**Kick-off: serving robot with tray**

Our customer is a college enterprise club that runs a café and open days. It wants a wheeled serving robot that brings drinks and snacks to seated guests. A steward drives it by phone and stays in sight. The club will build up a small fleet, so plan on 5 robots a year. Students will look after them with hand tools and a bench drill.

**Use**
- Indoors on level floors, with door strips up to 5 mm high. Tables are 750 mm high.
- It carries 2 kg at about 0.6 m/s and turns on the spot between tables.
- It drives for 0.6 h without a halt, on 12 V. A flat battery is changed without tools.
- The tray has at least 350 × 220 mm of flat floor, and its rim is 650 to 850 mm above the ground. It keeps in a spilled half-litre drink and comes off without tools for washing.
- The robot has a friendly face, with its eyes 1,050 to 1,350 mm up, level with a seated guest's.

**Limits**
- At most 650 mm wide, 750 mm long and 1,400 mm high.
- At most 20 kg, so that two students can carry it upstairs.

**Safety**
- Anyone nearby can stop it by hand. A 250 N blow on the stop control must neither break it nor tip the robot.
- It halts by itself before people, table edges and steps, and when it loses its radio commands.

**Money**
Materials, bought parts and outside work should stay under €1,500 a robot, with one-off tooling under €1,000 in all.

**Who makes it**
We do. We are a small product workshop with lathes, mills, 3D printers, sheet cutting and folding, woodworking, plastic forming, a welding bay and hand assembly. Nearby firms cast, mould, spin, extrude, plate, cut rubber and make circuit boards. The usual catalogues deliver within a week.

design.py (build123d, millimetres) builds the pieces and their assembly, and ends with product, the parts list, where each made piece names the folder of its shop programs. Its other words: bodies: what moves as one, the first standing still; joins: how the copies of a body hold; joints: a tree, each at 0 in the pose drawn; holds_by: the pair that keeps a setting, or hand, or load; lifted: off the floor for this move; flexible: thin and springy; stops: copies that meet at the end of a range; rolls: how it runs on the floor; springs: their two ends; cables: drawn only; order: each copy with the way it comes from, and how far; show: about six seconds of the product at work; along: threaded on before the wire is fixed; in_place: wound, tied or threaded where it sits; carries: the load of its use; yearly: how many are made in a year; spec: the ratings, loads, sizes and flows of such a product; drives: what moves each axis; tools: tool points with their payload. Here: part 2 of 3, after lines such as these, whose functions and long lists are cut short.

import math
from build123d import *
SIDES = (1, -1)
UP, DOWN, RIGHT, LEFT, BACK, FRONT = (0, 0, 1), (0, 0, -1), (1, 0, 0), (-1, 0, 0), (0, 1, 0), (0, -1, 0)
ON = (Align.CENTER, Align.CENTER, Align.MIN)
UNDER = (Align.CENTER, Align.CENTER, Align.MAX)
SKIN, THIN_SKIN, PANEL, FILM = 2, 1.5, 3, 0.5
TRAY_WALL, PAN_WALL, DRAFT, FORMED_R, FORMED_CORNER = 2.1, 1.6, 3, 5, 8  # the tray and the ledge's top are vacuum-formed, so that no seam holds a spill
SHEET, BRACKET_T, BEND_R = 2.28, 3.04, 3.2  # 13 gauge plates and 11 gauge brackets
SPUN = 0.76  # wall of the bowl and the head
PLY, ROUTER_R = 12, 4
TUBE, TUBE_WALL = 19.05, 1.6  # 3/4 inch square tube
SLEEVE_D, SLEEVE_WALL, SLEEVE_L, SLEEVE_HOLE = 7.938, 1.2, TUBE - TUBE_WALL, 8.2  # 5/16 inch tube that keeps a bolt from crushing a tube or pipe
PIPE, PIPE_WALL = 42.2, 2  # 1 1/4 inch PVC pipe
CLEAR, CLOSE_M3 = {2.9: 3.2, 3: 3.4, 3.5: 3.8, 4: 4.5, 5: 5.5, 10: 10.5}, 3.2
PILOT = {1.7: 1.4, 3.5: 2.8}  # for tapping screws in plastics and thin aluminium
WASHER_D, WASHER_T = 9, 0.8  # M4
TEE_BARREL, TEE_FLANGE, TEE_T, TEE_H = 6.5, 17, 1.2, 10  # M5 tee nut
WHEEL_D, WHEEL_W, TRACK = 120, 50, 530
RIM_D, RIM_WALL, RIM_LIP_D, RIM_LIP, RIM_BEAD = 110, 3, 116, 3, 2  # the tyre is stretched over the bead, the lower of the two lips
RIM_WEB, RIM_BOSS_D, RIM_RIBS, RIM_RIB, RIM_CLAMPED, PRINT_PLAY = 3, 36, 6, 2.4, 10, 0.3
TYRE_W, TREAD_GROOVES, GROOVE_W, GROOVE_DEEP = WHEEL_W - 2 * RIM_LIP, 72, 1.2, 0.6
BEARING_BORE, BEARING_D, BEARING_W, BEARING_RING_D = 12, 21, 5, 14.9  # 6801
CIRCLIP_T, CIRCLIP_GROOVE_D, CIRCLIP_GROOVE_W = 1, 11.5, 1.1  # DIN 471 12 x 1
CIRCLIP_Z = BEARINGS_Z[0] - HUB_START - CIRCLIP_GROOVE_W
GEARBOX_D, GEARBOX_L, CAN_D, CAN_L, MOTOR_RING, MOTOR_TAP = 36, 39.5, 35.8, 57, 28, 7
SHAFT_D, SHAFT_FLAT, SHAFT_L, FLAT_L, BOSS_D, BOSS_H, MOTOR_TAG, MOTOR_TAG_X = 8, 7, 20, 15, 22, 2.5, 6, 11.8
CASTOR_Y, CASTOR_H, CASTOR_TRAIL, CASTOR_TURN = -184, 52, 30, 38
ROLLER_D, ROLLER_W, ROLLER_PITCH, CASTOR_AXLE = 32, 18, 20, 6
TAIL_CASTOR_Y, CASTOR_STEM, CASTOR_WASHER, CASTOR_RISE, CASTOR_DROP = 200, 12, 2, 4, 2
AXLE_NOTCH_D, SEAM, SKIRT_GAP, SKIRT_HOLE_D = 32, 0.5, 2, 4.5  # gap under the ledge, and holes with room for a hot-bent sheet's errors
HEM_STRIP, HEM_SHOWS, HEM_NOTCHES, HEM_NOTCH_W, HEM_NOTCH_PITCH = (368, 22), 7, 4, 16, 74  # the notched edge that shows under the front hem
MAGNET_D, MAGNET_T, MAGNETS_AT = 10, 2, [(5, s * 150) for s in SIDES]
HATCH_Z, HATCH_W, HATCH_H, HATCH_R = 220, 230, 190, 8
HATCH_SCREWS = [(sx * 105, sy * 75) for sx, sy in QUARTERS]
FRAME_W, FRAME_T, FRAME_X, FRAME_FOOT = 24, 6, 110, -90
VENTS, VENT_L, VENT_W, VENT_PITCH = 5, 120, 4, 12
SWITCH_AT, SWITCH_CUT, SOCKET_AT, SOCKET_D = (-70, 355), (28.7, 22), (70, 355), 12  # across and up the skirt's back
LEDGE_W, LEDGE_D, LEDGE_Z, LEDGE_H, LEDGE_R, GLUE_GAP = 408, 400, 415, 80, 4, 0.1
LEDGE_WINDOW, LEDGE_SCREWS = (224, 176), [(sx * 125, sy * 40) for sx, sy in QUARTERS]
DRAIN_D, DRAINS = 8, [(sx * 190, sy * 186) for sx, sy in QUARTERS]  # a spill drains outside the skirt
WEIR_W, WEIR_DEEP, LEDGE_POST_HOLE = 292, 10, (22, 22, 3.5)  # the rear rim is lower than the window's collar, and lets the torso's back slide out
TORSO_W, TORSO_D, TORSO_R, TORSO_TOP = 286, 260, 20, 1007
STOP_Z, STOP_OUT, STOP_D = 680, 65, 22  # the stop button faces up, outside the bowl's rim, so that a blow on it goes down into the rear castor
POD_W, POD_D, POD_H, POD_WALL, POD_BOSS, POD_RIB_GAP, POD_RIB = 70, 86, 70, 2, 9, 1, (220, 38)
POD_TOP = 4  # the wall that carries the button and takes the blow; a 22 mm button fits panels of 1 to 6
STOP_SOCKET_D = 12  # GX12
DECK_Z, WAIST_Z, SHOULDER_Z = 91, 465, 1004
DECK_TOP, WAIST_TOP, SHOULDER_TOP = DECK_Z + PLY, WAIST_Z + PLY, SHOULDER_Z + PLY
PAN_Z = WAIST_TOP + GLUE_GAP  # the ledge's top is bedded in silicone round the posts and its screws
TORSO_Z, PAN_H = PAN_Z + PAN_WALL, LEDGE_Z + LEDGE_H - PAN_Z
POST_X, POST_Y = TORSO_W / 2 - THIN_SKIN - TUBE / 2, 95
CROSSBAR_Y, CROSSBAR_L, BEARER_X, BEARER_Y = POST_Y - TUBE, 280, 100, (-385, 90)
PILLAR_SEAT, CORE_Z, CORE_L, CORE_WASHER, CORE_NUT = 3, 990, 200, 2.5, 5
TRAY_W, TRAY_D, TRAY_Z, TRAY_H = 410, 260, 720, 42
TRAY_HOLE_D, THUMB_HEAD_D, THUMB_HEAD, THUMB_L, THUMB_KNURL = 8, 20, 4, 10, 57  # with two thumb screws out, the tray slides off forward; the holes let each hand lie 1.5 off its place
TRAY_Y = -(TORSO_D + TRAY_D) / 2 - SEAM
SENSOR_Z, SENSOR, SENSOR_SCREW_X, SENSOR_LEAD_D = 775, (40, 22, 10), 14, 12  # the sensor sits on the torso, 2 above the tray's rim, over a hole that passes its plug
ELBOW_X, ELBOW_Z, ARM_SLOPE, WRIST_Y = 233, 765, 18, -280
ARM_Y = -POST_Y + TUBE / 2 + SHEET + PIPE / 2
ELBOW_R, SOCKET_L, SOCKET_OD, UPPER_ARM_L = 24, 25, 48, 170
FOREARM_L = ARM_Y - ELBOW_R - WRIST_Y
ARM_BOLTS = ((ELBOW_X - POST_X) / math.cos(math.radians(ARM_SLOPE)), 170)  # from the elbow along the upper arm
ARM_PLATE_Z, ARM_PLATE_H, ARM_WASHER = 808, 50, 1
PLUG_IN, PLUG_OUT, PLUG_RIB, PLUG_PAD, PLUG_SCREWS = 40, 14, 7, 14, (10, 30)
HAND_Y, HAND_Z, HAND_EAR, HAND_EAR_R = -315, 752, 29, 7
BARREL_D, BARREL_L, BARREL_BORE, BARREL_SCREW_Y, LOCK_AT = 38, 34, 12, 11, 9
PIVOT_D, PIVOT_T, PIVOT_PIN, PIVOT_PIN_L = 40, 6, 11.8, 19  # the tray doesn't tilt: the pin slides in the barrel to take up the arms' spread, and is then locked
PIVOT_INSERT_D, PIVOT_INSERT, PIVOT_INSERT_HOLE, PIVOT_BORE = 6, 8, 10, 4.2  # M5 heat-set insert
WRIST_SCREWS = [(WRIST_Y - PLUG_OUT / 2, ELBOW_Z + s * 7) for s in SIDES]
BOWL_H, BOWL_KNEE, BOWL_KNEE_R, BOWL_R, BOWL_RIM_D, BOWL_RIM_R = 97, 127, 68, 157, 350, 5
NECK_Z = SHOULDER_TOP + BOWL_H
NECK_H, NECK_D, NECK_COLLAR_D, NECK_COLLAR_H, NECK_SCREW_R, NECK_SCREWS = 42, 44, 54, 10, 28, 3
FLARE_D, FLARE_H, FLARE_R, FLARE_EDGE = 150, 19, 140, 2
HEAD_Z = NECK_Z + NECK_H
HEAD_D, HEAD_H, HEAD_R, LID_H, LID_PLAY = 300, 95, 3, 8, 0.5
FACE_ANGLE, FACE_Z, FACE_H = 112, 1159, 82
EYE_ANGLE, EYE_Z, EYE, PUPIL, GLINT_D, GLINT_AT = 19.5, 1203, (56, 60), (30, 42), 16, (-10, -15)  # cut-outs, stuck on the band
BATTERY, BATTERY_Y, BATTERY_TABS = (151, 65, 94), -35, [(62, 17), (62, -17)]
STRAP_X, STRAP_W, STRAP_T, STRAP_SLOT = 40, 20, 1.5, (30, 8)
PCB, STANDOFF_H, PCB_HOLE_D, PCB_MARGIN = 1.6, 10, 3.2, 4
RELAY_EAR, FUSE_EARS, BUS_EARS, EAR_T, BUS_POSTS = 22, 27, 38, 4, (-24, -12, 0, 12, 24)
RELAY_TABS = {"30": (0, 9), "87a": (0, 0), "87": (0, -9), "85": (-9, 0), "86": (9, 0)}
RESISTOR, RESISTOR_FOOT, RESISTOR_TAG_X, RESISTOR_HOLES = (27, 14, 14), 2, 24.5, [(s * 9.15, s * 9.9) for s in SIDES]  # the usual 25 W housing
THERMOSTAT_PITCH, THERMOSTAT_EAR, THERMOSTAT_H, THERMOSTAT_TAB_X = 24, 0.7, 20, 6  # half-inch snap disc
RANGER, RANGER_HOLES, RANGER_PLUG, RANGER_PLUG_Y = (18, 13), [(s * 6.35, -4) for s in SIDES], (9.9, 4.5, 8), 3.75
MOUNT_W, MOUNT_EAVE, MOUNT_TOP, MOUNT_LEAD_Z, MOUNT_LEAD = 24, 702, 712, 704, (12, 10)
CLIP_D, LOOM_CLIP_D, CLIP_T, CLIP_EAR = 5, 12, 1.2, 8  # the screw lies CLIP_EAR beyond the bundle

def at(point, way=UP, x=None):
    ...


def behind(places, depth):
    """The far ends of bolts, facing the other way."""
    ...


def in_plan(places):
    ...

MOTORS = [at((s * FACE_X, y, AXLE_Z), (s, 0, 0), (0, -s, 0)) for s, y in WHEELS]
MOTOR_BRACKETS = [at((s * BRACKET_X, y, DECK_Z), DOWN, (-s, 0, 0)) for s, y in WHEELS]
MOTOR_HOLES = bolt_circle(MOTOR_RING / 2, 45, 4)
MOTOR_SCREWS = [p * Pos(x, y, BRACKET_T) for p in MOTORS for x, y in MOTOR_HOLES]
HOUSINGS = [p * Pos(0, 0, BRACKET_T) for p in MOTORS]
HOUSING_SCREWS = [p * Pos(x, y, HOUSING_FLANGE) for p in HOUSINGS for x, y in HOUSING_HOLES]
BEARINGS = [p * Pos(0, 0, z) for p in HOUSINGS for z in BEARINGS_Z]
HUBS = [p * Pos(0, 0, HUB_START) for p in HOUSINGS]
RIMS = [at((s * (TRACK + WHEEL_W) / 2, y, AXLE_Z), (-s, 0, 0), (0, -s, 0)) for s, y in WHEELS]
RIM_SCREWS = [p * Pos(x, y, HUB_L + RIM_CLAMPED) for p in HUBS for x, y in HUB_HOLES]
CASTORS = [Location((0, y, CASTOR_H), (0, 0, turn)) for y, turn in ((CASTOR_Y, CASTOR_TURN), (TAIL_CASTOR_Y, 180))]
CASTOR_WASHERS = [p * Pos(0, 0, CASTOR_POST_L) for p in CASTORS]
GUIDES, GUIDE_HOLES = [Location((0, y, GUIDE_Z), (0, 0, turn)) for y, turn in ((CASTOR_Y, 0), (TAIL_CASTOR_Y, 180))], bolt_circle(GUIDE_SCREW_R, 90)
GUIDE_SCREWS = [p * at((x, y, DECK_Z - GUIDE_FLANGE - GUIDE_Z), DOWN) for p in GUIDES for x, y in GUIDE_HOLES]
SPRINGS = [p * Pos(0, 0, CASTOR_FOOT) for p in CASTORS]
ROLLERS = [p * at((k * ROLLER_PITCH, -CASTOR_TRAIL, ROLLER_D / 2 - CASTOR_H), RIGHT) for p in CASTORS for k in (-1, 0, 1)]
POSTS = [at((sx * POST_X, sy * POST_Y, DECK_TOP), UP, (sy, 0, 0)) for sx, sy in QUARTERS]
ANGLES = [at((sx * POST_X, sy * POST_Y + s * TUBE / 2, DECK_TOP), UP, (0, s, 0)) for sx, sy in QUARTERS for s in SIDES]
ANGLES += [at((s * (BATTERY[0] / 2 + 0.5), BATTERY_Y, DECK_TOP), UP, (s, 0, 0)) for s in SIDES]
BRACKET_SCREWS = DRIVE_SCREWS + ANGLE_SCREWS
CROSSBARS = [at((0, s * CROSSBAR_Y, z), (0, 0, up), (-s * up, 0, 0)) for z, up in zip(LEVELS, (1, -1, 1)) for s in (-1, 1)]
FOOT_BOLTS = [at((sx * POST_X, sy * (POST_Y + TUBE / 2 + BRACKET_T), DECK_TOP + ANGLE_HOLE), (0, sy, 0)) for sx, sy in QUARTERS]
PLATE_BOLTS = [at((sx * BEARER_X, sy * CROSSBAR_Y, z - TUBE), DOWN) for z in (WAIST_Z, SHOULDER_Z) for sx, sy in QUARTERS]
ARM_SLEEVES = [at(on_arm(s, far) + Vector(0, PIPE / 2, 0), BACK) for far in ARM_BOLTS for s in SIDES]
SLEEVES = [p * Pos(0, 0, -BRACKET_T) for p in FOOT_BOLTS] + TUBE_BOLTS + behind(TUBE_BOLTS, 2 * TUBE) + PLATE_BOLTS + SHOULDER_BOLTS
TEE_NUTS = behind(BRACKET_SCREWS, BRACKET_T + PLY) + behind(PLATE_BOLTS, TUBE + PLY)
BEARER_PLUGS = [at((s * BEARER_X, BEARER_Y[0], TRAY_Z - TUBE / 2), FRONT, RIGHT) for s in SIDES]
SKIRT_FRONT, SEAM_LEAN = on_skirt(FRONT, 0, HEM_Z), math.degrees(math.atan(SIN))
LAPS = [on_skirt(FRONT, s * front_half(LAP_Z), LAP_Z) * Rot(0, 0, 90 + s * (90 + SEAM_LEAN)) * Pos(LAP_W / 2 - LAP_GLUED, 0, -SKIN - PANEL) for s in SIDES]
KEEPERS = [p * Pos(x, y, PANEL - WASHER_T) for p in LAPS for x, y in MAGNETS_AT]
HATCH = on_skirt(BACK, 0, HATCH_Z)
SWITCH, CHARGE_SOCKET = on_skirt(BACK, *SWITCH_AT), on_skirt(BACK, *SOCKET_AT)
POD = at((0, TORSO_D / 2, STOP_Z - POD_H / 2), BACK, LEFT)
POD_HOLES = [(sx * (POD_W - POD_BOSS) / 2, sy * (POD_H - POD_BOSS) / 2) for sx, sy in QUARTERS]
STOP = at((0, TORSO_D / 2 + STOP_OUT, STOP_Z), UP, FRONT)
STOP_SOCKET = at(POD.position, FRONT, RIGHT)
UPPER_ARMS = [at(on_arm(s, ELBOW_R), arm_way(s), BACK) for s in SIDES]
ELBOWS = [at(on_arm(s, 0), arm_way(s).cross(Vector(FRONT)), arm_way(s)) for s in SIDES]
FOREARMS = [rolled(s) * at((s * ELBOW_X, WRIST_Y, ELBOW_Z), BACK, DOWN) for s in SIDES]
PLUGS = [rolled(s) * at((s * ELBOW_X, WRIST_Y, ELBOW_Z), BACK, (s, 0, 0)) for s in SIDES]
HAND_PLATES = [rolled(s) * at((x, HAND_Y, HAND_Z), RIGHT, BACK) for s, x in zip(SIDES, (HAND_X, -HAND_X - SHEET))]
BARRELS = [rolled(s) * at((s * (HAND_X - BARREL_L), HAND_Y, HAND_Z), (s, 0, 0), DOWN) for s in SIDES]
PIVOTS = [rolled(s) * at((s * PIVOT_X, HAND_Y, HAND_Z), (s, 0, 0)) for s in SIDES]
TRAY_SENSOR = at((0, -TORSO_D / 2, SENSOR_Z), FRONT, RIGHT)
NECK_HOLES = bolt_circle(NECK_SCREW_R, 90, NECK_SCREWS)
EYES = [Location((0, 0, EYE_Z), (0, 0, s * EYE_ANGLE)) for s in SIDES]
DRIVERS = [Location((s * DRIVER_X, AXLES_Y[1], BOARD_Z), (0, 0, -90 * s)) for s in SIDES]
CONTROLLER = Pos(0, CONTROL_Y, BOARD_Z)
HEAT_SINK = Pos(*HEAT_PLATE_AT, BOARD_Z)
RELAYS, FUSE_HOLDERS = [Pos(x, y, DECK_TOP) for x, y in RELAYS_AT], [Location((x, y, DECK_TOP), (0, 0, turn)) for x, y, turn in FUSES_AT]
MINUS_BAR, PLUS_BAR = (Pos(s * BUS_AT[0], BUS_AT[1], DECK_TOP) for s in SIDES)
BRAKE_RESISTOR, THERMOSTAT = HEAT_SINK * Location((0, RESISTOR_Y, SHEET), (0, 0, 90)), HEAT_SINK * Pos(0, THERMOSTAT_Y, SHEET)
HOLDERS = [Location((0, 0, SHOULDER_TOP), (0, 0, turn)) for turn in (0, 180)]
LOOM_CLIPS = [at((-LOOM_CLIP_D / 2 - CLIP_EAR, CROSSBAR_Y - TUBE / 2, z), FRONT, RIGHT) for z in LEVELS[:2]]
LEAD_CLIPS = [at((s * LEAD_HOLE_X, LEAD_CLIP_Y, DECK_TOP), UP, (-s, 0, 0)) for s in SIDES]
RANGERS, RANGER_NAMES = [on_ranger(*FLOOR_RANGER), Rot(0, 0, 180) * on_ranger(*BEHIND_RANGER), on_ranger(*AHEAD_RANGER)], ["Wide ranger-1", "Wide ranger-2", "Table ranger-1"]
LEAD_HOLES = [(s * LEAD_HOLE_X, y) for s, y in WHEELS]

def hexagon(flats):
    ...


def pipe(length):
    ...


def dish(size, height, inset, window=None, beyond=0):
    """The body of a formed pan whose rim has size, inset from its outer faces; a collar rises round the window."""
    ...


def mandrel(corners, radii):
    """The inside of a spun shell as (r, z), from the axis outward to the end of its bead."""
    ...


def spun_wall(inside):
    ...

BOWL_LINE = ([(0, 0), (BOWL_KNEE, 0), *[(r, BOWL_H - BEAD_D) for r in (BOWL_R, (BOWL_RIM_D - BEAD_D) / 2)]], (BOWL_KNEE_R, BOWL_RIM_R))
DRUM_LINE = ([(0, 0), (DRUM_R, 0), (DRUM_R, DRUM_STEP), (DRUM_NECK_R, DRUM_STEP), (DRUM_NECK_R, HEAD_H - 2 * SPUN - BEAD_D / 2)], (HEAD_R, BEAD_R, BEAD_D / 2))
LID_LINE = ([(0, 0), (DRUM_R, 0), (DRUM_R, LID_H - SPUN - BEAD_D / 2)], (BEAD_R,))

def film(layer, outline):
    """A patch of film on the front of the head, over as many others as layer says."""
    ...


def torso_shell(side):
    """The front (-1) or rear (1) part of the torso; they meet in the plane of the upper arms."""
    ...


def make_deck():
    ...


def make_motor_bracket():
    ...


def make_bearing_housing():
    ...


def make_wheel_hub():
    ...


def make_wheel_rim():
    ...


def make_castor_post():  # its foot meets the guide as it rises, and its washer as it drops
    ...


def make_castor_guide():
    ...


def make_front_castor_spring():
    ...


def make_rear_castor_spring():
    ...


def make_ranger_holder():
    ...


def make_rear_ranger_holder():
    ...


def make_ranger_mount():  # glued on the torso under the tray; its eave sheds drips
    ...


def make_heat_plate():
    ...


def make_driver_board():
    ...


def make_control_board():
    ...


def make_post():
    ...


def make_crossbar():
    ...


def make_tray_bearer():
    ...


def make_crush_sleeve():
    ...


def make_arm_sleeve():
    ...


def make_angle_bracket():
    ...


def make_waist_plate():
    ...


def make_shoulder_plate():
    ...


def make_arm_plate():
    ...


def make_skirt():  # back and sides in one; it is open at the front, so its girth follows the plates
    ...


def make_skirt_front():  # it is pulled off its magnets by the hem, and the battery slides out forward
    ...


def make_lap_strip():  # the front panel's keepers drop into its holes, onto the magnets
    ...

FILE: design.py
def make_hem_strip():  # it ties the skirt's open ends behind the front panel
    with BuildPart() as strip:
        with BuildSketch():
            Rectangle(*HEM_STRIP, align=(Align.CENTER, Align.MIN))
            with GridLocations(HEM_NOTCH_PITCH, 0, HEM_NOTCHES, 1):
                RectangleRounded(HEM_NOTCH_W, 2 * HEM_SHOWS, 1, mode=Mode.SUBTRACT)
        extrude(amount=SKIN)
    return strip.part


def make_hatch():
    with BuildPart() as hatch:
        with BuildSketch():
            RectangleRounded(HATCH_W - 2 * SEAM, HATCH_H - 2 * SEAM, HATCH_R - SEAM)
            with Locations(*HATCH_SCREWS):
                Circle(CLEAR[4] / 2, mode=Mode.SUBTRACT)
            with GridLocations(0, VENT_PITCH, 1, VENTS):
                SlotOverall(VENT_L, VENT_W, mode=Mode.SUBTRACT)
        extrude(amount=SKIN)
    return hatch.part


def make_hatch_frame():
    height = (HATCH_H + FRAME_W) / 2 - FRAME_FOOT
    with BuildPart() as frame:
        with BuildSketch() as outline:
            with Locations((0, FRAME_FOOT)):
                Rectangle(2 * FRAME_X + FRAME_W, height, align=(Align.CENTER, Align.MIN))
                Rectangle(2 * FRAME_X - FRAME_W, height - FRAME_W, align=(Align.CENTER, Align.MIN), mode=Mode.SUBTRACT)
            fillet(outline.vertices(), 3)
            with Locations(*HATCH_SCREWS):  # for M4 heat-set inserts
                Circle(2.5, mode=Mode.SUBTRACT)
        extrude(amount=FRAME_T)
    return frame.part


def make_ledge_band():
    """Sized on the finished pan, top edges flush, and only then welded at the back. It laps the pan's rim, whose draft leaves up to 0.7 for polyurethane; no spill lies on this seam."""
    with BuildPart() as band:
        with BuildSketch():
            RectangleRounded(LEDGE_W, LEDGE_D, LEDGE_R + THIN_SKIN)
            RectangleRounded(LEDGE_W - 2 * THIN_SKIN, LEDGE_D - 2 * THIN_SKIN, LEDGE_R, mode=Mode.SUBTRACT)
            with Locations((0, LEDGE_D / 2)):
                Rectangle(GLUE_GAP, 4 * THIN_SKIN, mode=Mode.SUBTRACT)
        extrude(amount=LEDGE_H)
        with Locations((0, LEDGE_D / 2, LEDGE_H)):
            Box(WEIR_W, 4 * THIN_SKIN, WEIR_DEEP, align=UNDER, mode=Mode.SUBTRACT)
    return band.part


PAN = [v - 2 * THIN_SKIN for v in (LEDGE_W, LEDGE_D)]


def make_ledge_top():  # a pan with a collar round its window; a bead of silicone closes the gap round each post, and isn't drawn
    with BuildPart() as top:
        add(dish(PAN, PAN_H, 0, LEDGE_WINDOW))
        add(dish(PAN, PAN_H, PAN_WALL, LEDGE_WINDOW), mode=Mode.SUBTRACT)
        with BuildSketch():
            with Locations(*in_plan(POSTS)):
                RectangleRounded(*LEDGE_POST_HOLE)
            with Locations(*LEDGE_SCREWS):
                Circle(CLEAR[4] / 2)
            with Locations(*DRAINS):
                Circle(DRAIN_D / 2)
        extrude(amount=PAN_WALL, mode=Mode.SUBTRACT)
        with Locations((0, PAN[1] / 2, PAN_H)):
            Box(WEIR_W, 4 * PAN_WALL, WEIR_DEEP, align=UNDER, mode=Mode.SUBTRACT)
    return top.part


def make_torso_front():
    with BuildPart() as front:
        add(torso_shell(-1))
        with BuildSketch(Plane.XZ):  # behind the tray
            with Locations(*[(s * BEARER_X, TRAY_Z - TUBE / 2) for s in SIDES]):
                RectangleRounded(TUBE + 1.6, TUBE + 1.6, 1)
            with Locations(*[(s * SENSOR_SCREW_X, SENSOR_Z) for s in SIDES]):
                Circle(CLEAR[3] / 2)
            with Locations((0, SENSOR_Z)):
                Circle(SENSOR_LEAD_D / 2)
            with Locations((0, MOUNT_LEAD_Z)):
                RectangleRounded(*MOUNT_LEAD, 1)
        extrude(amount=TORSO_D, mode=Mode.SUBTRACT)
    return front.part


def make_torso_back():
    with BuildPart() as back:
        add(torso_shell(1))
        with Locations(*[POD * Pos(x, y) for x, y in POD_HOLES]):
            Hole(CLEAR[3.5] / 2, THIN_SKIN)
        with Locations(POD):
            Hole(STOP_SOCKET_D / 2 + 0.1, THIN_SKIN)
    return back.part


def make_stop_pod():  # open toward the torso
    with BuildPart() as pod:
        with BuildSketch():
            RectangleRounded(POD_W, POD_H, POD_BOSS / 2)
        extrude(amount=POD_D)
        chamfer(pod.edges().group_by(Axis.Z)[-1], 1)
        with BuildSketch():
            with Locations((0, (POD_WALL - POD_TOP) / 2)):
                Rectangle(POD_W - 2 * POD_WALL, POD_H - POD_WALL - POD_TOP)
            with Locations(*POD_HOLES):
                Rectangle(POD_BOSS, POD_BOSS, mode=Mode.SUBTRACT)
        extrude(amount=POD_D - POD_WALL, mode=Mode.SUBTRACT)
        with Locations(*[at((x, y, 0), DOWN) for x, y in POD_HOLES]):
            Hole(PILOT[3.5] / 2, 14)
        with Locations(at((0, POD_H / 2, STOP_OUT), BACK)):  # the standard hole of a 22 mm button
            Hole(STOP_D / 2 + PRINT_PLAY, 2 * POD_TOP)
    return pod.part


def make_stop_rib():  # two stiffen the skin above and below the stop button's pod, close beside the heads of its screws
    width, depth = (v - 2 * THIN_SKIN - GLUE_GAP for v in (TORSO_W, TORSO_D))
    with BuildPart() as rib:
        with BuildSketch():
            RectangleRounded(width, depth, TORSO_R - THIN_SKIN)
            with Locations((0, POST_Y + TUBE / 2 + 0.3)):
                Rectangle(TORSO_W, TORSO_D, align=(Align.CENTER, Align.MIN), mode=Mode.INTERSECT)
            with Locations((0, depth / 2)):  # deeper between the posts
                RectangleRounded(*POD_RIB, 10, align=(Align.CENTER, Align.MAX))
        extrude(amount=PANEL)
    return rib.part


def make_tray():
    with BuildPart() as tray:
        add(dish((TRAY_W, TRAY_D), TRAY_H, 0))
        add(dish((TRAY_W, TRAY_D), TRAY_H, TRAY_WALL), mode=Mode.SUBTRACT)
        with Locations(*TRAY_HOLES):
            Hole(TRAY_HOLE_D / 2, 2 * TRAY_WALL)
    return tray.part


TRAY_HOLES = [Pos(0, -TRAY_Y, -TRAY_Z) * p * Pos(0, 0, TRAY_WALL / 2) for p in PIVOTS]


# Arms and hands

def make_upper_arm():
    with BuildPart() as arm:
        add(pipe(UPPER_ARM_L))
        with Locations(*[at((0, 0, far - ELBOW_R), RIGHT) for far in ARM_BOLTS]):
            Hole(SLEEVE_HOLE / 2)
    return arm.part


def make_forearm():
    with BuildPart() as arm:
        add(pipe(FOREARM_L))
        with Locations(*[at((PIPE / 2, 0, z), RIGHT) for z in PLUG_SCREWS]):
            Hole(CLEAR[3.5] / 2, 2 * PIPE_WALL)
    return arm.part


def make_wrist_plug():
    reach = PIPE / 2 - PIPE_WALL - PRINT_PLAY
    with BuildPart() as plug:
        with BuildSketch(Plane.XY.offset(-PLUG_OUT)):
            Rectangle(PLUG_RIB, PIPE)
            Rectangle(reach, PLUG_RIB, align=(Align.MAX, Align.CENTER))
            Polygon((-9, 0), (0, -11), (PLUG_PAD, -13), (PLUG_PAD, 13), (0, 11), align=None)
            Circle(reach, mode=Mode.INTERSECT)
        extrude(amount=PLUG_OUT + PLUG_IN)
        with Locations((0, 0, PLUG_IN)):  # lead-in
            Cone(reach + PLUG_OUT + PLUG_IN - 1, reach - 1, PLUG_OUT + PLUG_IN, align=UNDER, mode=Mode.INTERSECT)
        with Locations(*[at((0, 0, z), BACK) for z in PLUG_SCREWS]):
            Hole(PILOT[3.5] / 2)
        with Locations(*[at((PLUG_PAD, z - ELBOW_Z, y - WRIST_Y), RIGHT) for y, z in WRIST_SCREWS]):
            Hole(PILOT[3.5] / 2, 13)
    return plug.part


def make_hand_plate():
    tongue = WRIST_Y - HAND_Y - 1
    with BuildPart() as plate:
        with BuildSketch() as outline:
            waist, lean = BARREL_D / 2 + 2, math.asin((BARREL_D / 2 + 2 - HAND_EAR_R) / HAND_EAR)
            Circle(waist)
            with GridLocations(0, 2 * HAND_EAR, 1, 2):
                Circle(HAND_EAR_R)
            flank = [(waist * math.cos(lean), waist * math.sin(lean)), (HAND_EAR_R * math.cos(lean), HAND_EAR + HAND_EAR_R * math.sin(lean))]
            half = flank + [(-x, y) for x, y in flank[::-1]]
            Polygon(*half, *[(-x, -y) for x, y in half], align=None)
            with Locations((tongue / 2, ELBOW_Z - HAND_Z)):
                RectangleRounded(tongue, 26, 4)
            with Locations(*[(y - HAND_Y, z - HAND_Z) for y, z in WRIST_SCREWS]):
                Circle(CLEAR[3.5] / 2, mode=Mode.SUBTRACT)
            with Locations(*[(s * BARREL_SCREW_Y, 0) for s in SIDES], *[(0, s * HAND_EAR) for s in SIDES]):
                Circle(CLEAR[4] / 2, mode=Mode.SUBTRACT)
        extrude(outline.sketch, SHEET)
    return plate.part


BARREL_TAP, BARREL_LEAD_IN = 9, 0.3


def make_hand_barrel():  # a plain holder for the pin, with no drive inside
    with BuildPart() as barrel:
        Cylinder(BARREL_D / 2, BARREL_L, align=ON)
        chamfer(barrel.edges().filter_by(GeomType.CIRCLE), 0.5)
        Hole(BARREL_BORE / 2)
        chamfer(barrel.edges().filter_by(GeomType.CIRCLE).group_by(SortBy.RADIUS)[0], BARREL_LEAD_IN)
        with Locations(*[(0, s * BARREL_SCREW_Y, BARREL_L) for s in SIDES]):  # M4 for the plate
            Hole(2, BARREL_TAP)
            Hole(3.3 / 2, BARREL_TAP + 3)
        with Locations(at((0, 0, LOCK_AT), RIGHT)):  # M4 for the screw that locks the tray's pivot
            Cylinder(2, BARREL_D, align=ON, mode=Mode.SUBTRACT)
    return barrel.part


def make_tray_pivot():
    with BuildPart() as pivot:
        Cylinder(PIVOT_D / 2, PIVOT_T, align=ON)
        Cylinder(PIVOT_PIN / 2, PIVOT_T + PIVOT_PIN_L, align=ON)
        rings = pivot.edges().filter_by(GeomType.CIRCLE)
        chamfer(rings.group_by(Axis.Z)[-1] + rings.group_by(SortBy.RADIUS)[-1], 0.5)
        Hole(PIVOT_BORE / 2)
        Cylinder(PIVOT_INSERT_D / 2, PIVOT_INSERT_HOLE, align=ON, mode=Mode.SUBTRACT)
        with Locations((0, 0, PIVOT_INSERT_HOLE)):  # the drill's point
            Cone(PIVOT_INSERT_D / 2, 0, 0.3 * PIVOT_INSERT_D, align=ON, mode=Mode.SUBTRACT)
    return pivot.part


# Bowl, neck and head

def make_bowl():
    with BuildPart() as bowl:
        with BuildSketch(Plane.XZ):
            add(spun_wall(mandrel(*BOWL_LINE)))
        revolve(axis=Axis.Z)
        Hole(CLEAR[10] / 2)
    return bowl.part


def make_neck_pillar():
    return pipe(PILLAR_L)


PILLAR_L = BOWL_H - SPUN + PILLAR_SEAT


def make_neck():
    with BuildPart() as neck:
        with BuildSketch(Plane.XZ) as profile:  # a stem that widens to a collar under a round dish
            throat, root, edge = (NECK_D / 2, NECK_H - FLARE_H - NECK_COLLAR_H), (NECK_COLLAR_D / 2, NECK_H - FLARE_H), (FLARE_D / 2, NECK_H - FLARE_EDGE)
            with BuildLine():
                Polyline(edge, (FLARE_D / 2, NECK_H), (0, NECK_H), (0, 0), (NECK_D / 2, 0), throat, root)
                RadiusArc(root, edge, -FLARE_R)
            make_face()
            fillet(profile.vertices().sort_by_distance(throat)[0], 12)
        revolve(axis=Axis.Z)
        Hole(CLEAR[10] / 2)
        with Locations(*[(x, y, NECK_H) for x, y in NECK_HOLES]):
            Hole(PILOT[3.5] / 2, 14)
    return neck.part


def make_head_drum():
    with BuildPart() as drum:
        with BuildSketch(Plane.XZ):
            add(spun_wall(mandrel(*DRUM_LINE)))
        revolve(axis=Axis.Z)
        Hole(CLEAR[10] / 2)
        with Locations(*NECK_HOLES):
            Hole(CLEAR[3.5] / 2)
    return drum.part


def make_head_lid():  # it lifts off like a tin's, for the neck's nut
    with BuildPart() as lid:
        with BuildSketch(Plane.XZ):
            add(spun_wall(mandrel(*LID_LINE)))
        revolve(axis=Axis.Z)
    return lid.part


def make_face_band():
    with BuildPart() as band:
        with BuildSketch(Plane.XZ.rotated((0, 0, -90 - FACE_ANGLE / 2))):
            with Locations((HEAD_D / 2, 0)):
                Rectangle(FILM, FACE_H, align=(Align.MIN, Align.MIN))
        revolve(axis=Axis.Z, revolution_arc=FACE_ANGLE)
    return band.part


def make_eye():
    with BuildSketch() as outline:
        SlotOverall(EYE[1], EYE[0], rotation=90)
    return film(1, outline.sketch)


def make_pupil():
    with BuildSketch() as outline:
        Ellipse(PUPIL[0] / 2, PUPIL[1] / 2)
        with Locations(GLINT_AT):
            Circle(GLINT_D / 2, mode=Mode.SUBTRACT)
    return film(2, outline.sketch)


# Bought units

def make_gearmotor():  # its gearbox
    with BuildPart() as gearbox:
        Cylinder(GEARBOX_D / 2, GEARBOX_L, align=UNDER)
        chamfer(gearbox.edges(), 0.4)
        with BuildSketch(Plane.XY.offset(-MOTOR_TAP - 1), Plane.XY.offset(2 - GEARBOX_L)):  # joints of front cover, ring gear and motor flange
            Circle(GEARBOX_D / 2)
            Circle(GEARBOX_D / 2 - 0.4, mode=Mode.SUBTRACT)
        extrude(amount=0.5, mode=Mode.SUBTRACT)
        Cylinder(BOSS_D / 2, BOSS_H, align=ON)
        with Locations(*MOTOR_HOLES):
            Cylinder(1.5, 2 * MOTOR_TAP, mode=Mode.SUBTRACT)
        Cylinder(SHAFT_D / 2 + 0.1, 2 * MOTOR_TAP, mode=Mode.SUBTRACT)
    return gearbox.part


def make_gearmotor_can():
    end = -GEARBOX_L - CAN_L
    with BuildPart() as can:
        with Locations((0, 0, end)):
            Cylinder(CAN_D / 2, CAN_L, align=ON)
        fillet(can.edges().group_by(Axis.Z)[0], 0.03 * CAN_D)
        with Locations((0, 0, end + 0.45 * CAN_L)):  # flux ring
            Cylinder(CAN_D / 2 + 0.08, 0.6 * CAN_L)
        with Locations((0, 0, end)):  # rear bearing
            Cylinder(0.16 * CAN_D, 2, align=UNDER)
        with Locations(*[(s * MOTOR_TAG_X, 0, end) for s in SIDES]):
            Box(0.5, 0.09 * CAN_D, MOTOR_TAG, align=UNDER)
    return can.part


def make_gearmotor_shaft():
    with BuildPart() as shaft:
        with Locations((0, 0, SHAFT_L)):
            Cylinder(SHAFT_D / 2, SHAFT_L + MOTOR_TAP, align=UNDER)
        chamfer(shaft.edges().group_by(Axis.Z)[-1], 0.4)
        with Locations((SHAFT_FLAT, 0, SHAFT_L)):
            Box(SHAFT_D, SHAFT_D, FLAT_L, align=UNDER, mode=Mode.SUBTRACT)
    return shaft.part


def make_tyre():  # a closed ring, bonded between the rim's lips
    with BuildPart() as tyre:
        with BuildSketch(Plane.XY.offset(RIM_LIP)):
            Circle(WHEEL_D / 2)
            Circle(RIM_D / 2, mode=Mode.SUBTRACT)
            with PolarLocations(WHEEL_D / 2, TREAD_GROOVES, 180 / TREAD_GROOVES):
                Rectangle(2 * GROOVE_DEEP, GROOVE_W, mode=Mode.SUBTRACT)
        extrude(amount=TYRE_W)
        chamfer(tyre.edges().filter_by(GeomType.CIRCLE).group_by(SortBy.RADIUS)[0].sort_by(Axis.Z)[-1], RIM_BEAD)
    return tyre.part


def make_castor_stem():
    with BuildPart() as stem:
        Cylinder(4, CASTOR_STEM, align=ON)
        extrude(hexagon(17), -4)
        with Locations((0, 0, -4)):  # upper ball race and king pin
            Cone(18, 14, 3.8, align=UNDER)
            Cylinder(4, 10, align=UNDER)
        with Locations((0, 0, -13.2)):
            Cylinder(6.5, 1.5, align=UNDER)
    return stem.part


def make_castor_fork():
    crown, axle, inside = -11, ROLLER_D / 2 - CASTOR_H, 3 * ROLLER_PITCH
    with BuildPart() as fork:
        with BuildSketch(Plane.XZ):  # a crown and two legs
            with Locations((0, crown - CASTOR_H)):
                RectangleRounded(inside + 4, 2 * CASTOR_H, 5)
                RectangleRounded(inside, 2 * CASTOR_H - 4, 3, mode=Mode.SUBTRACT)
        extrude(amount=CASTOR_H, both=True)
        with BuildSketch(Plane.YZ) as side:
            Polygon((19, crown), (-22, crown), (-CASTOR_TRAIL - 10, axle - 7), (-CASTOR_TRAIL + 3, axle - 7), (-6, crown - 12), (19, crown - 8), align=None)
            fillet(side.vertices().group_by(Axis.Y)[0], 5)
        extrude(amount=inside, both=True, mode=Mode.INTERSECT)
        with Locations((0, 0, crown)):  # lower ball race
            Cone(19, 18, 3, align=ON)
        Hole(4.1)
        with Locations(at((0, -CASTOR_TRAIL, axle), RIGHT)):  # riveted axle
            Cylinder(CASTOR_AXLE / 2, inside + 7)
    return fork.part


def make_castor_roller():
    with BuildPart() as roller:
        Cylinder(ROLLER_D / 2, ROLLER_W)
        fillet(roller.edges().filter_by(GeomType.CIRCLE), 2.5)
        with BuildSketch(Plane.XY.offset(ROLLER_W / 2), Plane.XY.offset(-ROLLER_W / 2)):  # the hub is dished inside the tread
            Circle(ROLLER_D / 2 - 5)
        extrude(amount=1.5, both=True, mode=Mode.SUBTRACT)
        Cylinder(6, ROLLER_PITCH - 0.8)
        Hole(CASTOR_AXLE / 2 + 0.05)
    return roller.part


def make_elbow():
    bore = PIPE - 2 * PIPE_WALL
    with BuildPart() as elbow:
        with BuildSketch(Plane.YZ.offset(ELBOW_R)):
            Circle(SOCKET_OD / 2 - 1)
            Circle(bore / 2, mode=Mode.SUBTRACT)
        revolve(axis=Axis((ELBOW_R, ELBOW_R, 0), DOWN), revolution_arc=90)
        with Locations(at((ELBOW_R, 0, 0), RIGHT), at((0, ELBOW_R, 0), BACK)):
            Cylinder(SOCKET_OD / 2 - 0.2, SOCKET_L, align=ON)
            Cylinder(PIPE / 2 + 0.05, SOCKET_L, align=ON, mode=Mode.SUBTRACT)
    return elbow.part


def make_battery():
    with BuildPart() as battery:
        Box(*BATTERY, align=ON)
        fillet(battery.edges().filter_by(Axis.Z), 3)
        with Locations(*[(x, y, BATTERY[2]) for x, y in BATTERY_TABS]):
            Box(0.8, 6.3, 7, align=ON)
    return battery.part


def make_battery_strap():
    with BuildPart() as strap:
        with BuildSketch(Plane.YZ):
            RectangleRounded(BATTERY[1] + 2 * STRAP_T, BATTERY[2] + PLY + 2 * STRAP_T, STRAP_T)
            Rectangle(BATTERY[1], BATTERY[2] + PLY, mode=Mode.SUBTRACT)
        extrude(amount=STRAP_W / 2, both=True)
    return strap.part


RELAY_H, FUSE_H, BUS_H, TAB_L, FUSE_TAB_Y = 26, 16, 12, 10, 17


def make_relay():
    with BuildPart() as relay:
        Box(28, 28, RELAY_H, align=ON)
        with Locations((0, RELAY_EAR - 3)):
            Box(14, 18, EAR_T, align=ON)
        with Locations((0, RELAY_EAR, EAR_T)):
            Hole(CLEAR[4] / 2)
        with Locations(*[(x, y, RELAY_H) for x, y in RELAY_TABS.values()]):
            Box(6.3, 0.8, TAB_L, align=ON)
    return relay.part


def make_fuse_holder():
    with BuildPart() as holder:
        Box(18, 2 * FUSE_EARS + 12, EAR_T, align=ON)
        Box(18, 2 * FUSE_TAB_Y + 8, FUSE_H, align=ON)
        with Locations((0, 0, FUSE_H)):
            Box(5.2, 19.3, 6, align=UNDER, mode=Mode.SUBTRACT)
            with GridLocations(9, 2 * FUSE_TAB_Y, 2, 2):
                Box(6.3, 0.8, TAB_L, align=ON)
        with GridLocations(0, 2 * FUSE_EARS, 1, 2):
            Hole(CLEAR[4] / 2)
    return holder.part


def make_fuse():
    with BuildPart() as fuse:
        Box(5.24, 19.1, 18.5, align=ON)
    return fuse.part


def make_bus_bar():
    with BuildPart() as bar:
        Box(2 * BUS_EARS + 12, 16, EAR_T, align=ON)
        Box(2 * BUS_EARS - 14, 16, BUS_H, align=ON)
        with Locations(*[(x, 0, BUS_H) for x in BUS_POSTS]):
            Cylinder(3.5, 3, align=ON)
        with GridLocations(2 * BUS_EARS, 0, 2, 1):
            Hole(CLEAR[4] / 2)
    return bar.part

def make_brake_resistor():
    with BuildPart() as resistor:
        Box(*RESISTOR, align=ON)
        chamfer(resistor.edges().filter_by(Axis.X).group_by(Axis.Z)[-1], 3)
        with Locations(*RESISTOR_HOLES):
            Box(8, 8, RESISTOR_FOOT, align=ON)
            Hole(CLEAR[2.9] / 2)
        with Locations((0, 0, RESISTOR[2] / 2)):  # its two tags
            Box(2 * RESISTOR_TAG_X, 3.5, 1)
    return resistor.part


def make_thermostat():
    with BuildPart() as thermostat:
        with BuildSketch():  # its bracket
            SlotCenterToCenter(THERMOSTAT_PITCH, 8)
            Circle(10)
            with GridLocations(THERMOSTAT_PITCH, 0, 2, 1):
                Circle(CLEAR[3] / 2, mode=Mode.SUBTRACT)
        extrude(amount=THERMOSTAT_EAR)
        Cylinder(8.5, 2, align=ON)
        Cylinder(7.5, 11, align=ON)
        with GridLocations(2 * THERMOSTAT_TAB_X, 0, 2, 1):
            Box(0.8, 6.3, THERMOSTAT_H, align=ON)
    return thermostat.part


def make_ranger():
    with BuildPart() as ranger:
        Box(*RANGER, PCB, align=UNDER)
        with Locations(*RANGER_HOLES):
            Hole(1.1)
        Box(6.4, 3, 1.6, align=ON)  # emitter and receiver
        with Locations((0, RANGER_PLUG_Y, -PCB)):  # keyed header, with the cable's plug in it
            Box(*RANGER_PLUG, align=UNDER)
    return ranger.part


def make_tray_sensor():
    with BuildPart() as sensor:
        Box(*SENSOR, align=ON)
        fillet(sensor.edges().filter_by(Axis.Z), 2)
        with Locations(*[(s * 9, 0, SENSOR[2]) for s in SIDES]):  # emitter and receiver
            Cylinder(6, 3, align=ON)
            Sphere(4.5)
        with GridLocations(2 * SENSOR_SCREW_X, 0, 2, 1):
            Cylinder(1.5, 6, align=ON, mode=Mode.SUBTRACT)
    return sensor.part


STOP_COLLAR_D, STOP_COLLAR_H, STOP_RISE, STOP_DEEP, STOP_TRAVEL, STOP_MOUTH = 29.5, 11, 39, 47, 5, 39
STOP_PIN_X, STOP_CUP, STOP_SOCKET_L, STOP_PLUG_L = 2.7, 10, 9.5, 35


def make_stop_body():
    with BuildPart() as body:
        Cylinder(STOP_COLLAR_D / 2, STOP_COLLAR_H, align=ON)
        fillet(body.edges().group_by(Axis.Z)[-1], 1.2)
        Cylinder(STOP_D / 2, 13, align=UNDER)
        with Locations((0, 0, STOP_COLLAR_H)):
            Hole(9.15, STOP_TRAVEL + 1)
    return body.part


def make_stop_head():
    with BuildPart() as head:
        with Locations((0, 0, STOP_RISE)):
            Cylinder(20, 19, align=UNDER)
            fillet(head.edges().group_by(Axis.Z)[-1], 9.5)
            fillet(head.edges().group_by(Axis.Z)[0], 1.5)
            Cylinder(9, STOP_RISE - STOP_COLLAR_H + 0.8, align=UNDER)
    return head.part


def make_stop_nut():
    with BuildPart() as nut:
        with BuildSketch(Plane.XY.offset(-POD_WALL)):
            Circle(14.5)
            Circle(STOP_D / 2, mode=Mode.SUBTRACT)
            with PolarLocations(14.5, 12):
                Circle(1.45, mode=Mode.SUBTRACT)
        extrude(amount=-6)
    return nut.part


def make_stop_contacts():
    with BuildPart() as contacts:
        with Locations((0, 0, -13)):
            Box(STOP_COLLAR_D, STOP_COLLAR_D, 6, align=UNDER)
        with Locations((0, 0, -19)):
            Box(9.7, 38, STOP_DEEP - 19, align=UNDER)
        with Locations(*[(0, s * 19, -STOP_MOUTH) for s in SIDES]):  # wire mouths
            Box(4.5, 12, 4.5, mode=Mode.SUBTRACT)
    return contacts.part


def make_stop_socket():
    with BuildPart() as socket:
        Cylinder(STOP_SOCKET_D / 2, STOP_SOCKET_L, align=ON)
        Cylinder(STOP_SOCKET_D / 2, 6.5, align=UNDER)
        Cylinder(7.5, 2, align=UNDER)
        with Locations((0, 0, 1)):
            Cylinder(4.8, STOP_SOCKET_L, align=ON, mode=Mode.SUBTRACT)
            with Locations((0, 4.8)):  # for the plug's key
                Box(2.2, 1.2, STOP_SOCKET_L, align=ON, mode=Mode.SUBTRACT)
        with Locations(*[(s * STOP_PIN_X, 0, -STOP_CUP) for s in SIDES]):  # pins with solder cups
            Cylinder(0.5, 17.5, align=ON)
    return socket.part


def make_stop_plug():  # with its screwed ring in one
    with BuildPart() as plug:
        with BuildSketch(Plane.XZ):
            Polygon((0, 1), (4.65, 1), (4.65, STOP_SOCKET_L), (STOP_SOCKET_D / 2, STOP_SOCKET_L), (STOP_SOCKET_D / 2, 4.5), (7.5, 4.5), (7.5, 13), (6.5, 13), (6.5, 24), (4.5, 27),
                    (4.5, STOP_PLUG_L), (0, STOP_PLUG_L), align=None)
        revolve(axis=Axis.Z)
        with Locations((0, 4.45, 1)):  # key
            Box(1.8, 1.6, STOP_SOCKET_L - 1, align=ON)
        with Locations((0, 0, STOP_PLUG_L - 3.5)):  # cable clamp
            Box(13, 5, 5)
        with GridLocations(2 * STOP_PIN_X, 0, 2, 1):
            Cylinder(0.53, 9, align=ON, mode=Mode.SUBTRACT)
    return plug.part


SWITCH_DEEP, SWITCH_TABS, SWITCH_TAB_L, ROCKER_TILT = 17, [(0, 0), (10, 0)], 9, 8


def make_switch_housing():
    with BuildPart() as housing:
        Box(31, 25, 2.2, align=ON)
        fillet(housing.edges().filter_by(Axis.Z), 1)
        Box(28.2, 21.7, SWITCH_DEEP, align=UNDER)
        with BuildSketch(Plane.XZ):  # snap wedges
            Polygon((14.05, -1.2), (14.8, -3.4), (14.05, -11), align=None)
            mirror(about=Plane.YZ)
        extrude(amount=4.8, both=True)
        with Locations((0, 0, -5.6)):
            Box(26.2, 20.3, 10, align=ON, mode=Mode.SUBTRACT)
        with Locations(at((0, 0, 1.1), BACK)):
            Cylinder(0.65, 21.2, mode=Mode.SUBTRACT)
        with Locations(*[(x, y, -SWITCH_DEEP) for x, y in SWITCH_TABS]):
            Box(0.8, 6.3, SWITCH_TAB_L, align=UNDER)
    return housing.part


def make_switch_rocker():
    with BuildPart() as rocker:
        with BuildSketch(Plane.XZ.shift_origin((0, 0, 1.1)).rotated((0, -ROCKER_TILT, 0))):
            Circle(12.9)
            Polygon((0, 1.4), (13, 3.2), (13, -2), (-13, -2), (-13, 3.2), align=None, mode=Mode.INTERSECT)
        extrude(amount=10, both=True)
        with Locations(at((0, 0, 1.1), BACK)):
            Cylinder(0.6, 21.1)
    return rocker.part


SOCKET_DEEP, SOCKET_TAG = 14, 4.5


def make_charge_socket():
    with BuildPart() as socket:
        Cylinder(SOCKET_D / 2, SOCKET_DEEP, align=UNDER)
        Cylinder(6.9, 2, align=ON)
        with Locations((0, 0, 2)):  # for a 5.5 x 2.5 barrel plug
            Hole(3.15, 10)
        with Locations((0, 0, 1)):
            Cylinder(1.2, 10, align=UNDER)
        with Locations((0, 3, -SOCKET_DEEP), (0, -3, -SOCKET_DEEP)):
            Box(2.2, 0.4, SOCKET_TAG, align=UNDER)
    return socket.part


def make_cable_clip(d):
    loop = (d + CLIP_T) / 2
    with BuildPart() as clip:
        with BuildSketch(Plane.XZ):
            with Locations((0, loop + CLIP_T / 2)):
                Circle(loop + CLIP_T / 2)
            Rectangle(d / 2 + CLIP_EAR + 5, 2 * CLIP_T, align=(Align.MIN, Align.MIN))
            with Locations((0, loop + CLIP_T / 2)):
                Circle(d / 2, mode=Mode.SUBTRACT)
        extrude(amount=5, both=True)
        with Locations((d / 2 + CLIP_EAR, 0)):
            Hole(2.2)
    return clip.part


def make_grommet():
    with BuildPart() as grommet:
        Cylinder(16, 2.5, align=ON)
        fillet(grommet.edges().group_by(Axis.Z)[-1], 1.5)
        Cylinder(12, 12.5, align=UNDER)
        chamfer(grommet.edges().group_by(Axis.Z)[0], 0.6)
        with PolarLocations(12, 12):  # ribs that grip the hole
            Box(1, 1, 10.5, align=UNDER)
        Hole(10.3)
        with Locations((0, 0, 0.9)):
            Cylinder(12.45, 2, align=ON, mode=Mode.SUBTRACT)
    return grommet.part


def make_tube_plug():
    inside = TUBE - 2 * TUBE_WALL
    with BuildPart() as plug:
        Box(TUBE, TUBE, 3, align=ON)
        fillet(plug.edges().filter_by(Axis.Z) + plug.edges().group_by(Axis.Z)[-1], 1.2)
        Box(inside - 2.4, inside - 2.4, 11, align=UNDER)
        with Locations(*[(0, 0, -2.4 * k) for k in range(1, 5)]):  # fins that grip the tube
            Box(inside + 0.08, inside + 0.08, 0.9, align=ON)
        Box(inside - 4.8, inside - 4.8, 11, align=UNDER, mode=Mode.SUBTRACT)
    return plug.part


# Standard parts

def shank(d, length, point=0.0):
    """A plain thread that hangs under z = 0; point is the length of a tapping screw's tip."""
    tip = point or 0.12 * d
    with BuildPart() as thread:
        Cylinder(d / 2, length - tip, align=UNDER)
        with Locations((0, 0, -length)):
            Cone(0.1 * d if point else d / 2 - tip, d / 2, tip, align=ON)
    return thread.part


def make_cap_screw(d, length):
    head, key = {4: (7, 3), 5: (8.5, 4)}[d]
    with BuildPart() as screw:
        Cylinder(head / 2, d, align=ON)
        chamfer(screw.edges().group_by(Axis.Z)[-1], 0.08 * d)
        extrude(Pos(0, 0, d) * hexagon(key), -0.55 * d, mode=Mode.SUBTRACT)
        add(shank(d, length))
    return screw.part


def make_button_screw(d, length):
    key, head = {3: (2, 5.7), 4: (2.5, 7.6), 5: (3, 9.5), 8: (5, 14)}[d]
    with BuildPart() as screw:
        with BuildSketch(Plane.XZ):
            with BuildLine():
                Polyline((0.38 * d, 0.55 * d), (0, 0.55 * d), (0, 0), (head / 2, 0), (head / 2, 0.08 * d))
                RadiusArc((head / 2, 0.08 * d), (0.38 * d, 0.55 * d), -d)
            make_face()
        revolve(axis=Axis.Z)
        extrude(Pos(0, 0, 0.55 * d) * hexagon(key), -0.35 * d, mode=Mode.SUBTRACT)
        add(shank(d, length))
    return screw.part


def make_tapping_screw(d, length):
    with BuildPart() as screw:
        Cylinder(0.95 * d, 0.83 * d, align=ON)
        fillet(screw.edges().group_by(Axis.Z)[-1], 0.36 * d)
        with Locations((0, 0, 0.83 * d)):
            with PolarLocations(0, 2, angular_range=180):
                Box(d, 0.2 * d, 0.45 * d, align=UNDER, mode=Mode.SUBTRACT)
        add(shank(d, length, 0.8 * d))
    return screw.part


def make_washer_head_screw(d, length):
    with BuildPart() as screw:
        add(make_tapping_screw(d, length))
        Cylinder(4, 0.7, align=ON)
    return screw.part


def make_thumb_screw():
    with BuildPart() as screw:
        Cylinder(THUMB_HEAD_D / 2, THUMB_HEAD, align=ON)
        chamfer(screw.edges().filter_by(GeomType.CIRCLE), 0.5)
        with PolarLocations(THUMB_HEAD_D / 2, THUMB_KNURL):
            Box(0.6, 0.6, THUMB_HEAD, rotation=(0, 0, 45), align=ON, mode=Mode.SUBTRACT)
        add(shank(5, THUMB_L))
    return screw.part


def make_bearing_outer():  # with its balls and seals
    with BuildPart() as ring:
        Cylinder(BEARING_D / 2, BEARING_W, align=ON)
        with Locations((0, 0, 0), (0, 0, BEARING_W)):
            Cylinder(BEARING_D / 2 - 1.2, 0.6, mode=Mode.SUBTRACT)
        Hole(BEARING_RING_D / 2 + 0.05)
    return ring.part


def make_circlip():
    inner, lug, back, gap, wide = CIRCLIP_GROOVE_D / 2, 3.3, 1.8, 3.3, 3.4
    with BuildPart() as ring:
        with BuildSketch():
            with Locations((0, 0.2 * back)):
                Circle(inner + 0.8 * back)
            with Locations((0, -0.6 * inner)):
                Rectangle(gap + 2 * wide, inner + lug, align=(Align.CENTER, Align.MAX))
            Circle(inner + lug, mode=Mode.INTERSECT)
            Circle(inner, mode=Mode.SUBTRACT)
            Rectangle(gap, inner + 2 * lug, align=(Align.CENTER, Align.MAX), mode=Mode.SUBTRACT)
            with Locations(*[(s * (gap + wide) / 2, -6.5) for s in SIDES]):  # for the pliers
                Circle(0.85, mode=Mode.SUBTRACT)
        extrude(amount=CIRCLIP_T)
    return ring.part


def make_magnet():
    with BuildPart() as magnet:
        Cylinder(MAGNET_D / 2, MAGNET_T, align=ON)
    return magnet.part


def make_nut(d, flats, height, collar=0.0):
    with BuildPart() as nut:
        extrude(hexagon(flats), height)
        if collar:
            Cylinder(0.46 * flats, height + collar, align=ON)
        Hole(d / 2)
    return nut.part


def make_ring(bore, outside, height):
    with BuildPart() as ring:
        Cylinder(outside / 2, height, align=ON)
        Hole(bore / 2)
    return ring.part


def make_insert(d, length):
    with BuildPart() as insert:
        Cylinder((d + 1) / 2, length, align=UNDER)
        Hole(d / 2)
    return insert.part


def make_standoff():
    with BuildPart() as standoff:
        Cylinder(3.245, STANDOFF_H, align=ON)
        chamfer(standoff.edges().filter_by(GeomType.CIRCLE), 0.44)
        extrude(Rot(0, 0, 30) * hexagon(5.5), STANDOFF_H, mode=Mode.INTERSECT)
        Hole(1.5)
    return standoff.part


def make_tee_nut():  # its four prongs lie in the wood and aren't drawn
    r = TEE_FLANGE / 2
    with BuildPart() as nut:
        with BuildSketch():
            Circle(r)
            with PolarLocations(0, 4):  # where the prongs were bent out of the flange
                Polygon((r - 3.5, 0), (r + 1.5, 0), (r, 5), align=None, mode=Mode.SUBTRACT)
        extrude(amount=TEE_T)
        with Locations((0, 0, TEE_T)):
            Cylinder(TEE_BARREL / 2, TEE_H, align=UNDER)
        Hole(2.5)
    return nut.part


if __name__ == "__main__":
    bracket, motor, can, shaft, hub, rim, tyre = make_motor_bracket(), make_gearmotor(), make_gearmotor_can(), make_gearmotor_shaft(), make_wheel_hub(), make_wheel_rim(), make_tyre()
    post, crossbar, bearer, angle, rib, roller = make_post(), make_crossbar(), make_tray_bearer(), make_angle_bracket(), make_stop_rib(), make_castor_roller()
    upper_arm, elbow, forearm, plug = make_upper_arm(), make_elbow(), make_forearm(), make_wrist_plug()
    hand_plate, barrel, pivot, eye, pupil = make_hand_plate(), make_hand_barrel(), make_tray_pivot(), make_eye(), make_pupil()
    housing, outer_ring, inner_ring, circlip = make_bearing_housing(), make_bearing_outer(), make_ring(BEARING_BORE, BEARING_RING_D, BEARING_W), make_circlip()
    castor_post, castor_stem, castor_fork, lap_strip, magnet = make_castor_post(), make_castor_stem(), make_castor_fork(), make_lap_strip(), make_magnet()
    ranger, relay, bus_bar, castor_guide, thumb_screw, pivot_insert = make_ranger(), make_relay(), make_bus_bar(), make_castor_guide(), make_thumb_screw(), make_insert(5, PIVOT_INSERT)
    driver, strap, clip, loom_clip, tee_nut, insert = make_driver_board(), make_battery_strap(), make_cable_clip(CLIP_D), make_cable_clip(LOOM_CLIP_D), make_tee_nut(), make_insert(4, FRAME_T)
    cap = {size: make_cap_screw(*size) for size in ((4, 20), (5, 30), (5, 35), (5, 50), (5, 55), (5, 75))}
    button = {size: make_button_screw(*size) for size in ((3, 6), (3, 8), (3, 16), (4, 8), (4, 16), (5, 12), (8, 16))}
    tapping = {size: make_tapping_screw(*size) for size in ((1.7, 6), (2.9, 13), (3.5, 9.5), (3.5, 13))}
    small_nut, skirt_screw, lock_nut, core_nut, standoff = make_nut(3, 5.5, 2.4), make_washer_head_screw(3, 20), make_nut(5, 8, 4.7, 1.5), make_nut(10, 16, CORE_NUT), make_standoff()
    core_washer, castor_washer, washer = make_ring(10.5, 30, CORE_WASHER), make_ring(8.4, 24, CASTOR_WASHER), make_ring(4.3, WASHER_D, WASHER_T)
    arm_washer = make_ring(5.3, 15, ARM_WASHER)
    sleeve, arm_sleeve, tube_plug, grommet, fuse_holder, fuse = make_crush_sleeve(), make_arm_sleeve(), make_tube_plug(), make_grommet(), make_fuse_holder(), make_fuse()
    assembly = Compound(children=[
        Location() * make_deck(),  # Deck-1
        *[p * bracket for p in MOTOR_BRACKETS],  # Motor bracket
        *[p * motor for p in MOTORS],  # Gearmotor
        *[p * can for p in MOTORS],  # Gearmotor can
        *[p * shaft for p in MOTORS],  # Gearmotor shaft
        *[p * housing for p in HOUSINGS],  # Bearing housing
        *[p * outer_ring for p in BEARINGS],  # Bearing outer ring
        *[p * inner_ring for p in BEARINGS],  # Bearing inner ring
        *[p * hub for p in HUBS],  # Wheel hub
        *[p * Pos(0, 0, CIRCLIP_Z) * circlip for p in HUBS],  # Circlip
        *[p * rim for p in RIMS],  # Wheel rim
        *[p * tyre for p in RIMS],  # Tyre
        *[p * castor_guide for p in GUIDES],  # Castor guide
        *[p * castor_post for p in CASTORS],  # Castor post
        SPRINGS[0] * make_front_castor_spring(),  # Front castor spring-1
        SPRINGS[1] * make_rear_castor_spring(),  # Rear castor spring-1
        *[p * castor_stem for p in CASTORS],  # Castor stem
        *[p * castor_fork for p in CASTORS],  # Castor fork
        *[p * roller for p in ROLLERS],  # Castor roller
        *[p * post for p in POSTS],  # Post
        *[p * angle for p in ANGLES],  # Angle bracket
        *[p * crossbar for p in CROSSBARS],  # Crossbar
        *[Pos(s * BEARER_X, 0, TRAY_Z - TUBE / 2) * bearer for s in SIDES],  # Tray bearer
        *[p * tube_plug for p in BEARER_PLUGS],  # Bearer plug
        *[p * sleeve for p in SLEEVES],  # Crush sleeve
        *[p * arm_sleeve for p in ARM_SLEEVES],  # Arm sleeve
        Location() * make_waist_plate(),  # Waist plate-1
        Pos(0, 0, SHOULDER_Z) * make_shoulder_plate(),  # Shoulder plate-1
        at((0, ARM_Y - PIPE / 2, ARM_PLATE_Z), FRONT, RIGHT) * make_arm_plate(),  # Arm plate-1
        Location() * make_skirt(),  # Skirt-1
        *[p * lap_strip for p in LAPS],  # Lap strip
        *[p * Pos(0, 0, -MAGNET_T) * magnet for p in KEEPERS],  # Magnet
        SKIRT_FRONT * Pos(0, 0, -SKIN) * make_skirt_front(),  # Skirt front-1
        *[p * washer for p in KEEPERS],  # Keeper
        SKIRT_FRONT * Pos(0, -HEM_SHOWS, -2 * SKIN) * make_hem_strip(),  # Hem strip-1
        HATCH * Pos(0, 0, -SKIN - FRAME_T) * make_hatch_frame(),  # Hatch frame-1
        HATCH * Pos(0, 0, -SKIN) * make_hatch(),  # Hatch-1
        Pos(0, 0, LEDGE_Z) * make_ledge_band(),  # Ledge band-1
        Pos(0, 0, PAN_Z) * make_ledge_top(),  # Ledge top-1
        Location() * make_torso_front(),  # Torso front-1
        Location() * make_torso_back(),  # Torso back-1
        *[Pos(0, 0, POD.position.Z + s * (POD_H / 2 + POD_RIB_GAP) - PANEL / 2) * rib for s in SIDES],  # Stop rib
        POD * make_stop_pod(),  # Stop pod-1
        Pos(0, TRAY_Y, TRAY_Z) * make_tray(),  # Tray-1
        *[p * upper_arm for p in UPPER_ARMS],  # Upper arm
        *[p * elbow for p in ELBOWS],  # Elbow
        *[p * forearm for p in FOREARMS],  # Forearm
        *[p * plug for p in PLUGS],  # Wrist plug
        *[p * hand_plate for p in HAND_PLATES],  # Hand plate
        *[p * barrel for p in BARRELS],  # Hand barrel
        *[p * pivot for p in PIVOTS],  # Tray pivot
        Pos(0, 0, SHOULDER_TOP - PILLAR_SEAT) * make_neck_pillar(),  # Neck pillar-1
        Pos(0, 0, CORE_Z) * make_ring(7.5, 10, CORE_L),  # Neck core-1
        at((0, 0, NECK_Z - SPUN), DOWN) * make_bowl(),  # Bowl-1
        Pos(0, 0, NECK_Z) * make_neck(),  # Neck-1
        Pos(0, 0, HEAD_Z + SPUN) * make_head_drum(),  # Head drum-1
        at((0, 0, HEAD_Z + HEAD_H - SPUN), DOWN) * make_head_lid(),  # Head lid-1
        Pos(0, 0, FACE_Z) * make_face_band(),  # Face band-1
        *[p * eye for p in EYES],  # Eye
        *[p * pupil for p in EYES],  # Pupil
        Pos(0, BATTERY_Y, DECK_TOP) * make_battery(),  # Battery-1
        *[Pos(s * STRAP_X, BATTERY_Y, DECK_Z + (PLY + BATTERY[2]) / 2) * strap for s in SIDES],  # Battery strap
        *[p * driver for p in DRIVERS],  # Motor driver board
        CONTROLLER * make_control_board(),  # Control board-1
        *[p * relay for p in RELAYS],  # Drive relay
        HEAT_SINK * make_heat_plate(),  # Heat plate-1
        BRAKE_RESISTOR * make_brake_resistor(),  # Brake resistor-1
        THERMOSTAT * make_thermostat(),  # Thermostat-1
        *[p * fuse_holder for p in FUSE_HOLDERS],  # Fuse holder
        FUSE_HOLDERS[0] * Pos(0, 0, FUSE_H - 6) * fuse,  # Main fuse-1
        FUSE_HOLDERS[1] * Pos(0, 0, FUSE_H - 6) * fuse,  # Logic fuse-1
        FUSE_HOLDERS[2] * Pos(0, 0, FUSE_H - 6) * fuse,  # Resistor fuse-1
        MINUS_BAR * bus_bar,  # Minus bar-1
        PLUS_BAR * bus_bar,  # Plus bar-1
        HOLDERS[0] * make_ranger_holder(),  # Ranger holder-1
        HOLDERS[1] * make_rear_ranger_holder(),  # Rear ranger holder-1
        Location() * make_ranger_mount(),  # Ranger mount-1
        *[p * ranger for p in RANGERS[:2]],  # Wide ranger
        RANGERS[2] * ranger,  # Table ranger-1
        TRAY_SENSOR * make_tray_sensor(),  # Tray sensor-1
        SWITCH * make_switch_housing(),  # Main switch-1
        SWITCH * make_switch_rocker(),  # Main switch rocker-1
        CHARGE_SOCKET * make_charge_socket(),  # Charging socket-1
        behind([CHARGE_SOCKET], SKIN)[0] * make_nut(SOCKET_D, 14, 4.3),  # Charging socket nut-1
        STOP * make_stop_body(),  # Emergency stop body-1
        STOP * make_stop_head(),  # Emergency stop head-1
        STOP * Pos(0, 0, POD_WALL - POD_TOP) * make_stop_nut(),  # Emergency stop nut-1
        STOP * make_stop_contacts(),  # Emergency stop contacts-1
        STOP_SOCKET * make_stop_socket(),  # Stop socket-1
        STOP_SOCKET * Pos(0, 0, THIN_SKIN) * make_nut(STOP_SOCKET_D, 14, 2),  # Stop socket nut-1
        STOP_SOCKET * make_stop_plug(),  # Stop plug-1
        *[p * clip for p in LEAD_CLIPS],  # Cable clip
        *[p * loom_clip for p in LOOM_CLIPS],  # Loom clip
        *[Pos(x, y, DECK_TOP) * grommet for x, y in LEAD_HOLES],  # Grommet
        *[p * tee_nut for p in TEE_NUTS],  # Tee nut
        *[p * button[5, 12] for p in BRACKET_SCREWS],  # Bracket screw, thread lock
        *[p * button[3, 8] for p in MOTOR_SCREWS],  # Motor screw, thread lock
        *[p * button[3, 8] for p in HOUSING_SCREWS],  # Housing screw, thread lock
        *[p * washer for p in RIM_SCREWS],  # Rim washer
        *[p * Pos(0, 0, WASHER_T) * button[4, 16] for p in RIM_SCREWS],  # Rim screw, nylon patch
        *[p * castor_washer for p in CASTOR_WASHERS],  # Castor washer
        *[p * Pos(0, 0, CASTOR_WASHER) * button[8, 16] for p in CASTOR_WASHERS],  # Castor bolt, thread lock
        *[p * tapping[2.9, 13] for p in GUIDE_SCREWS],  # Guide screw
        *[p * cap[5, 35] for p in FOOT_BOLTS],  # Foot bolt
        *[p * cap[5, 30] for p in PLATE_BOLTS],  # Plate bolt, thread lock
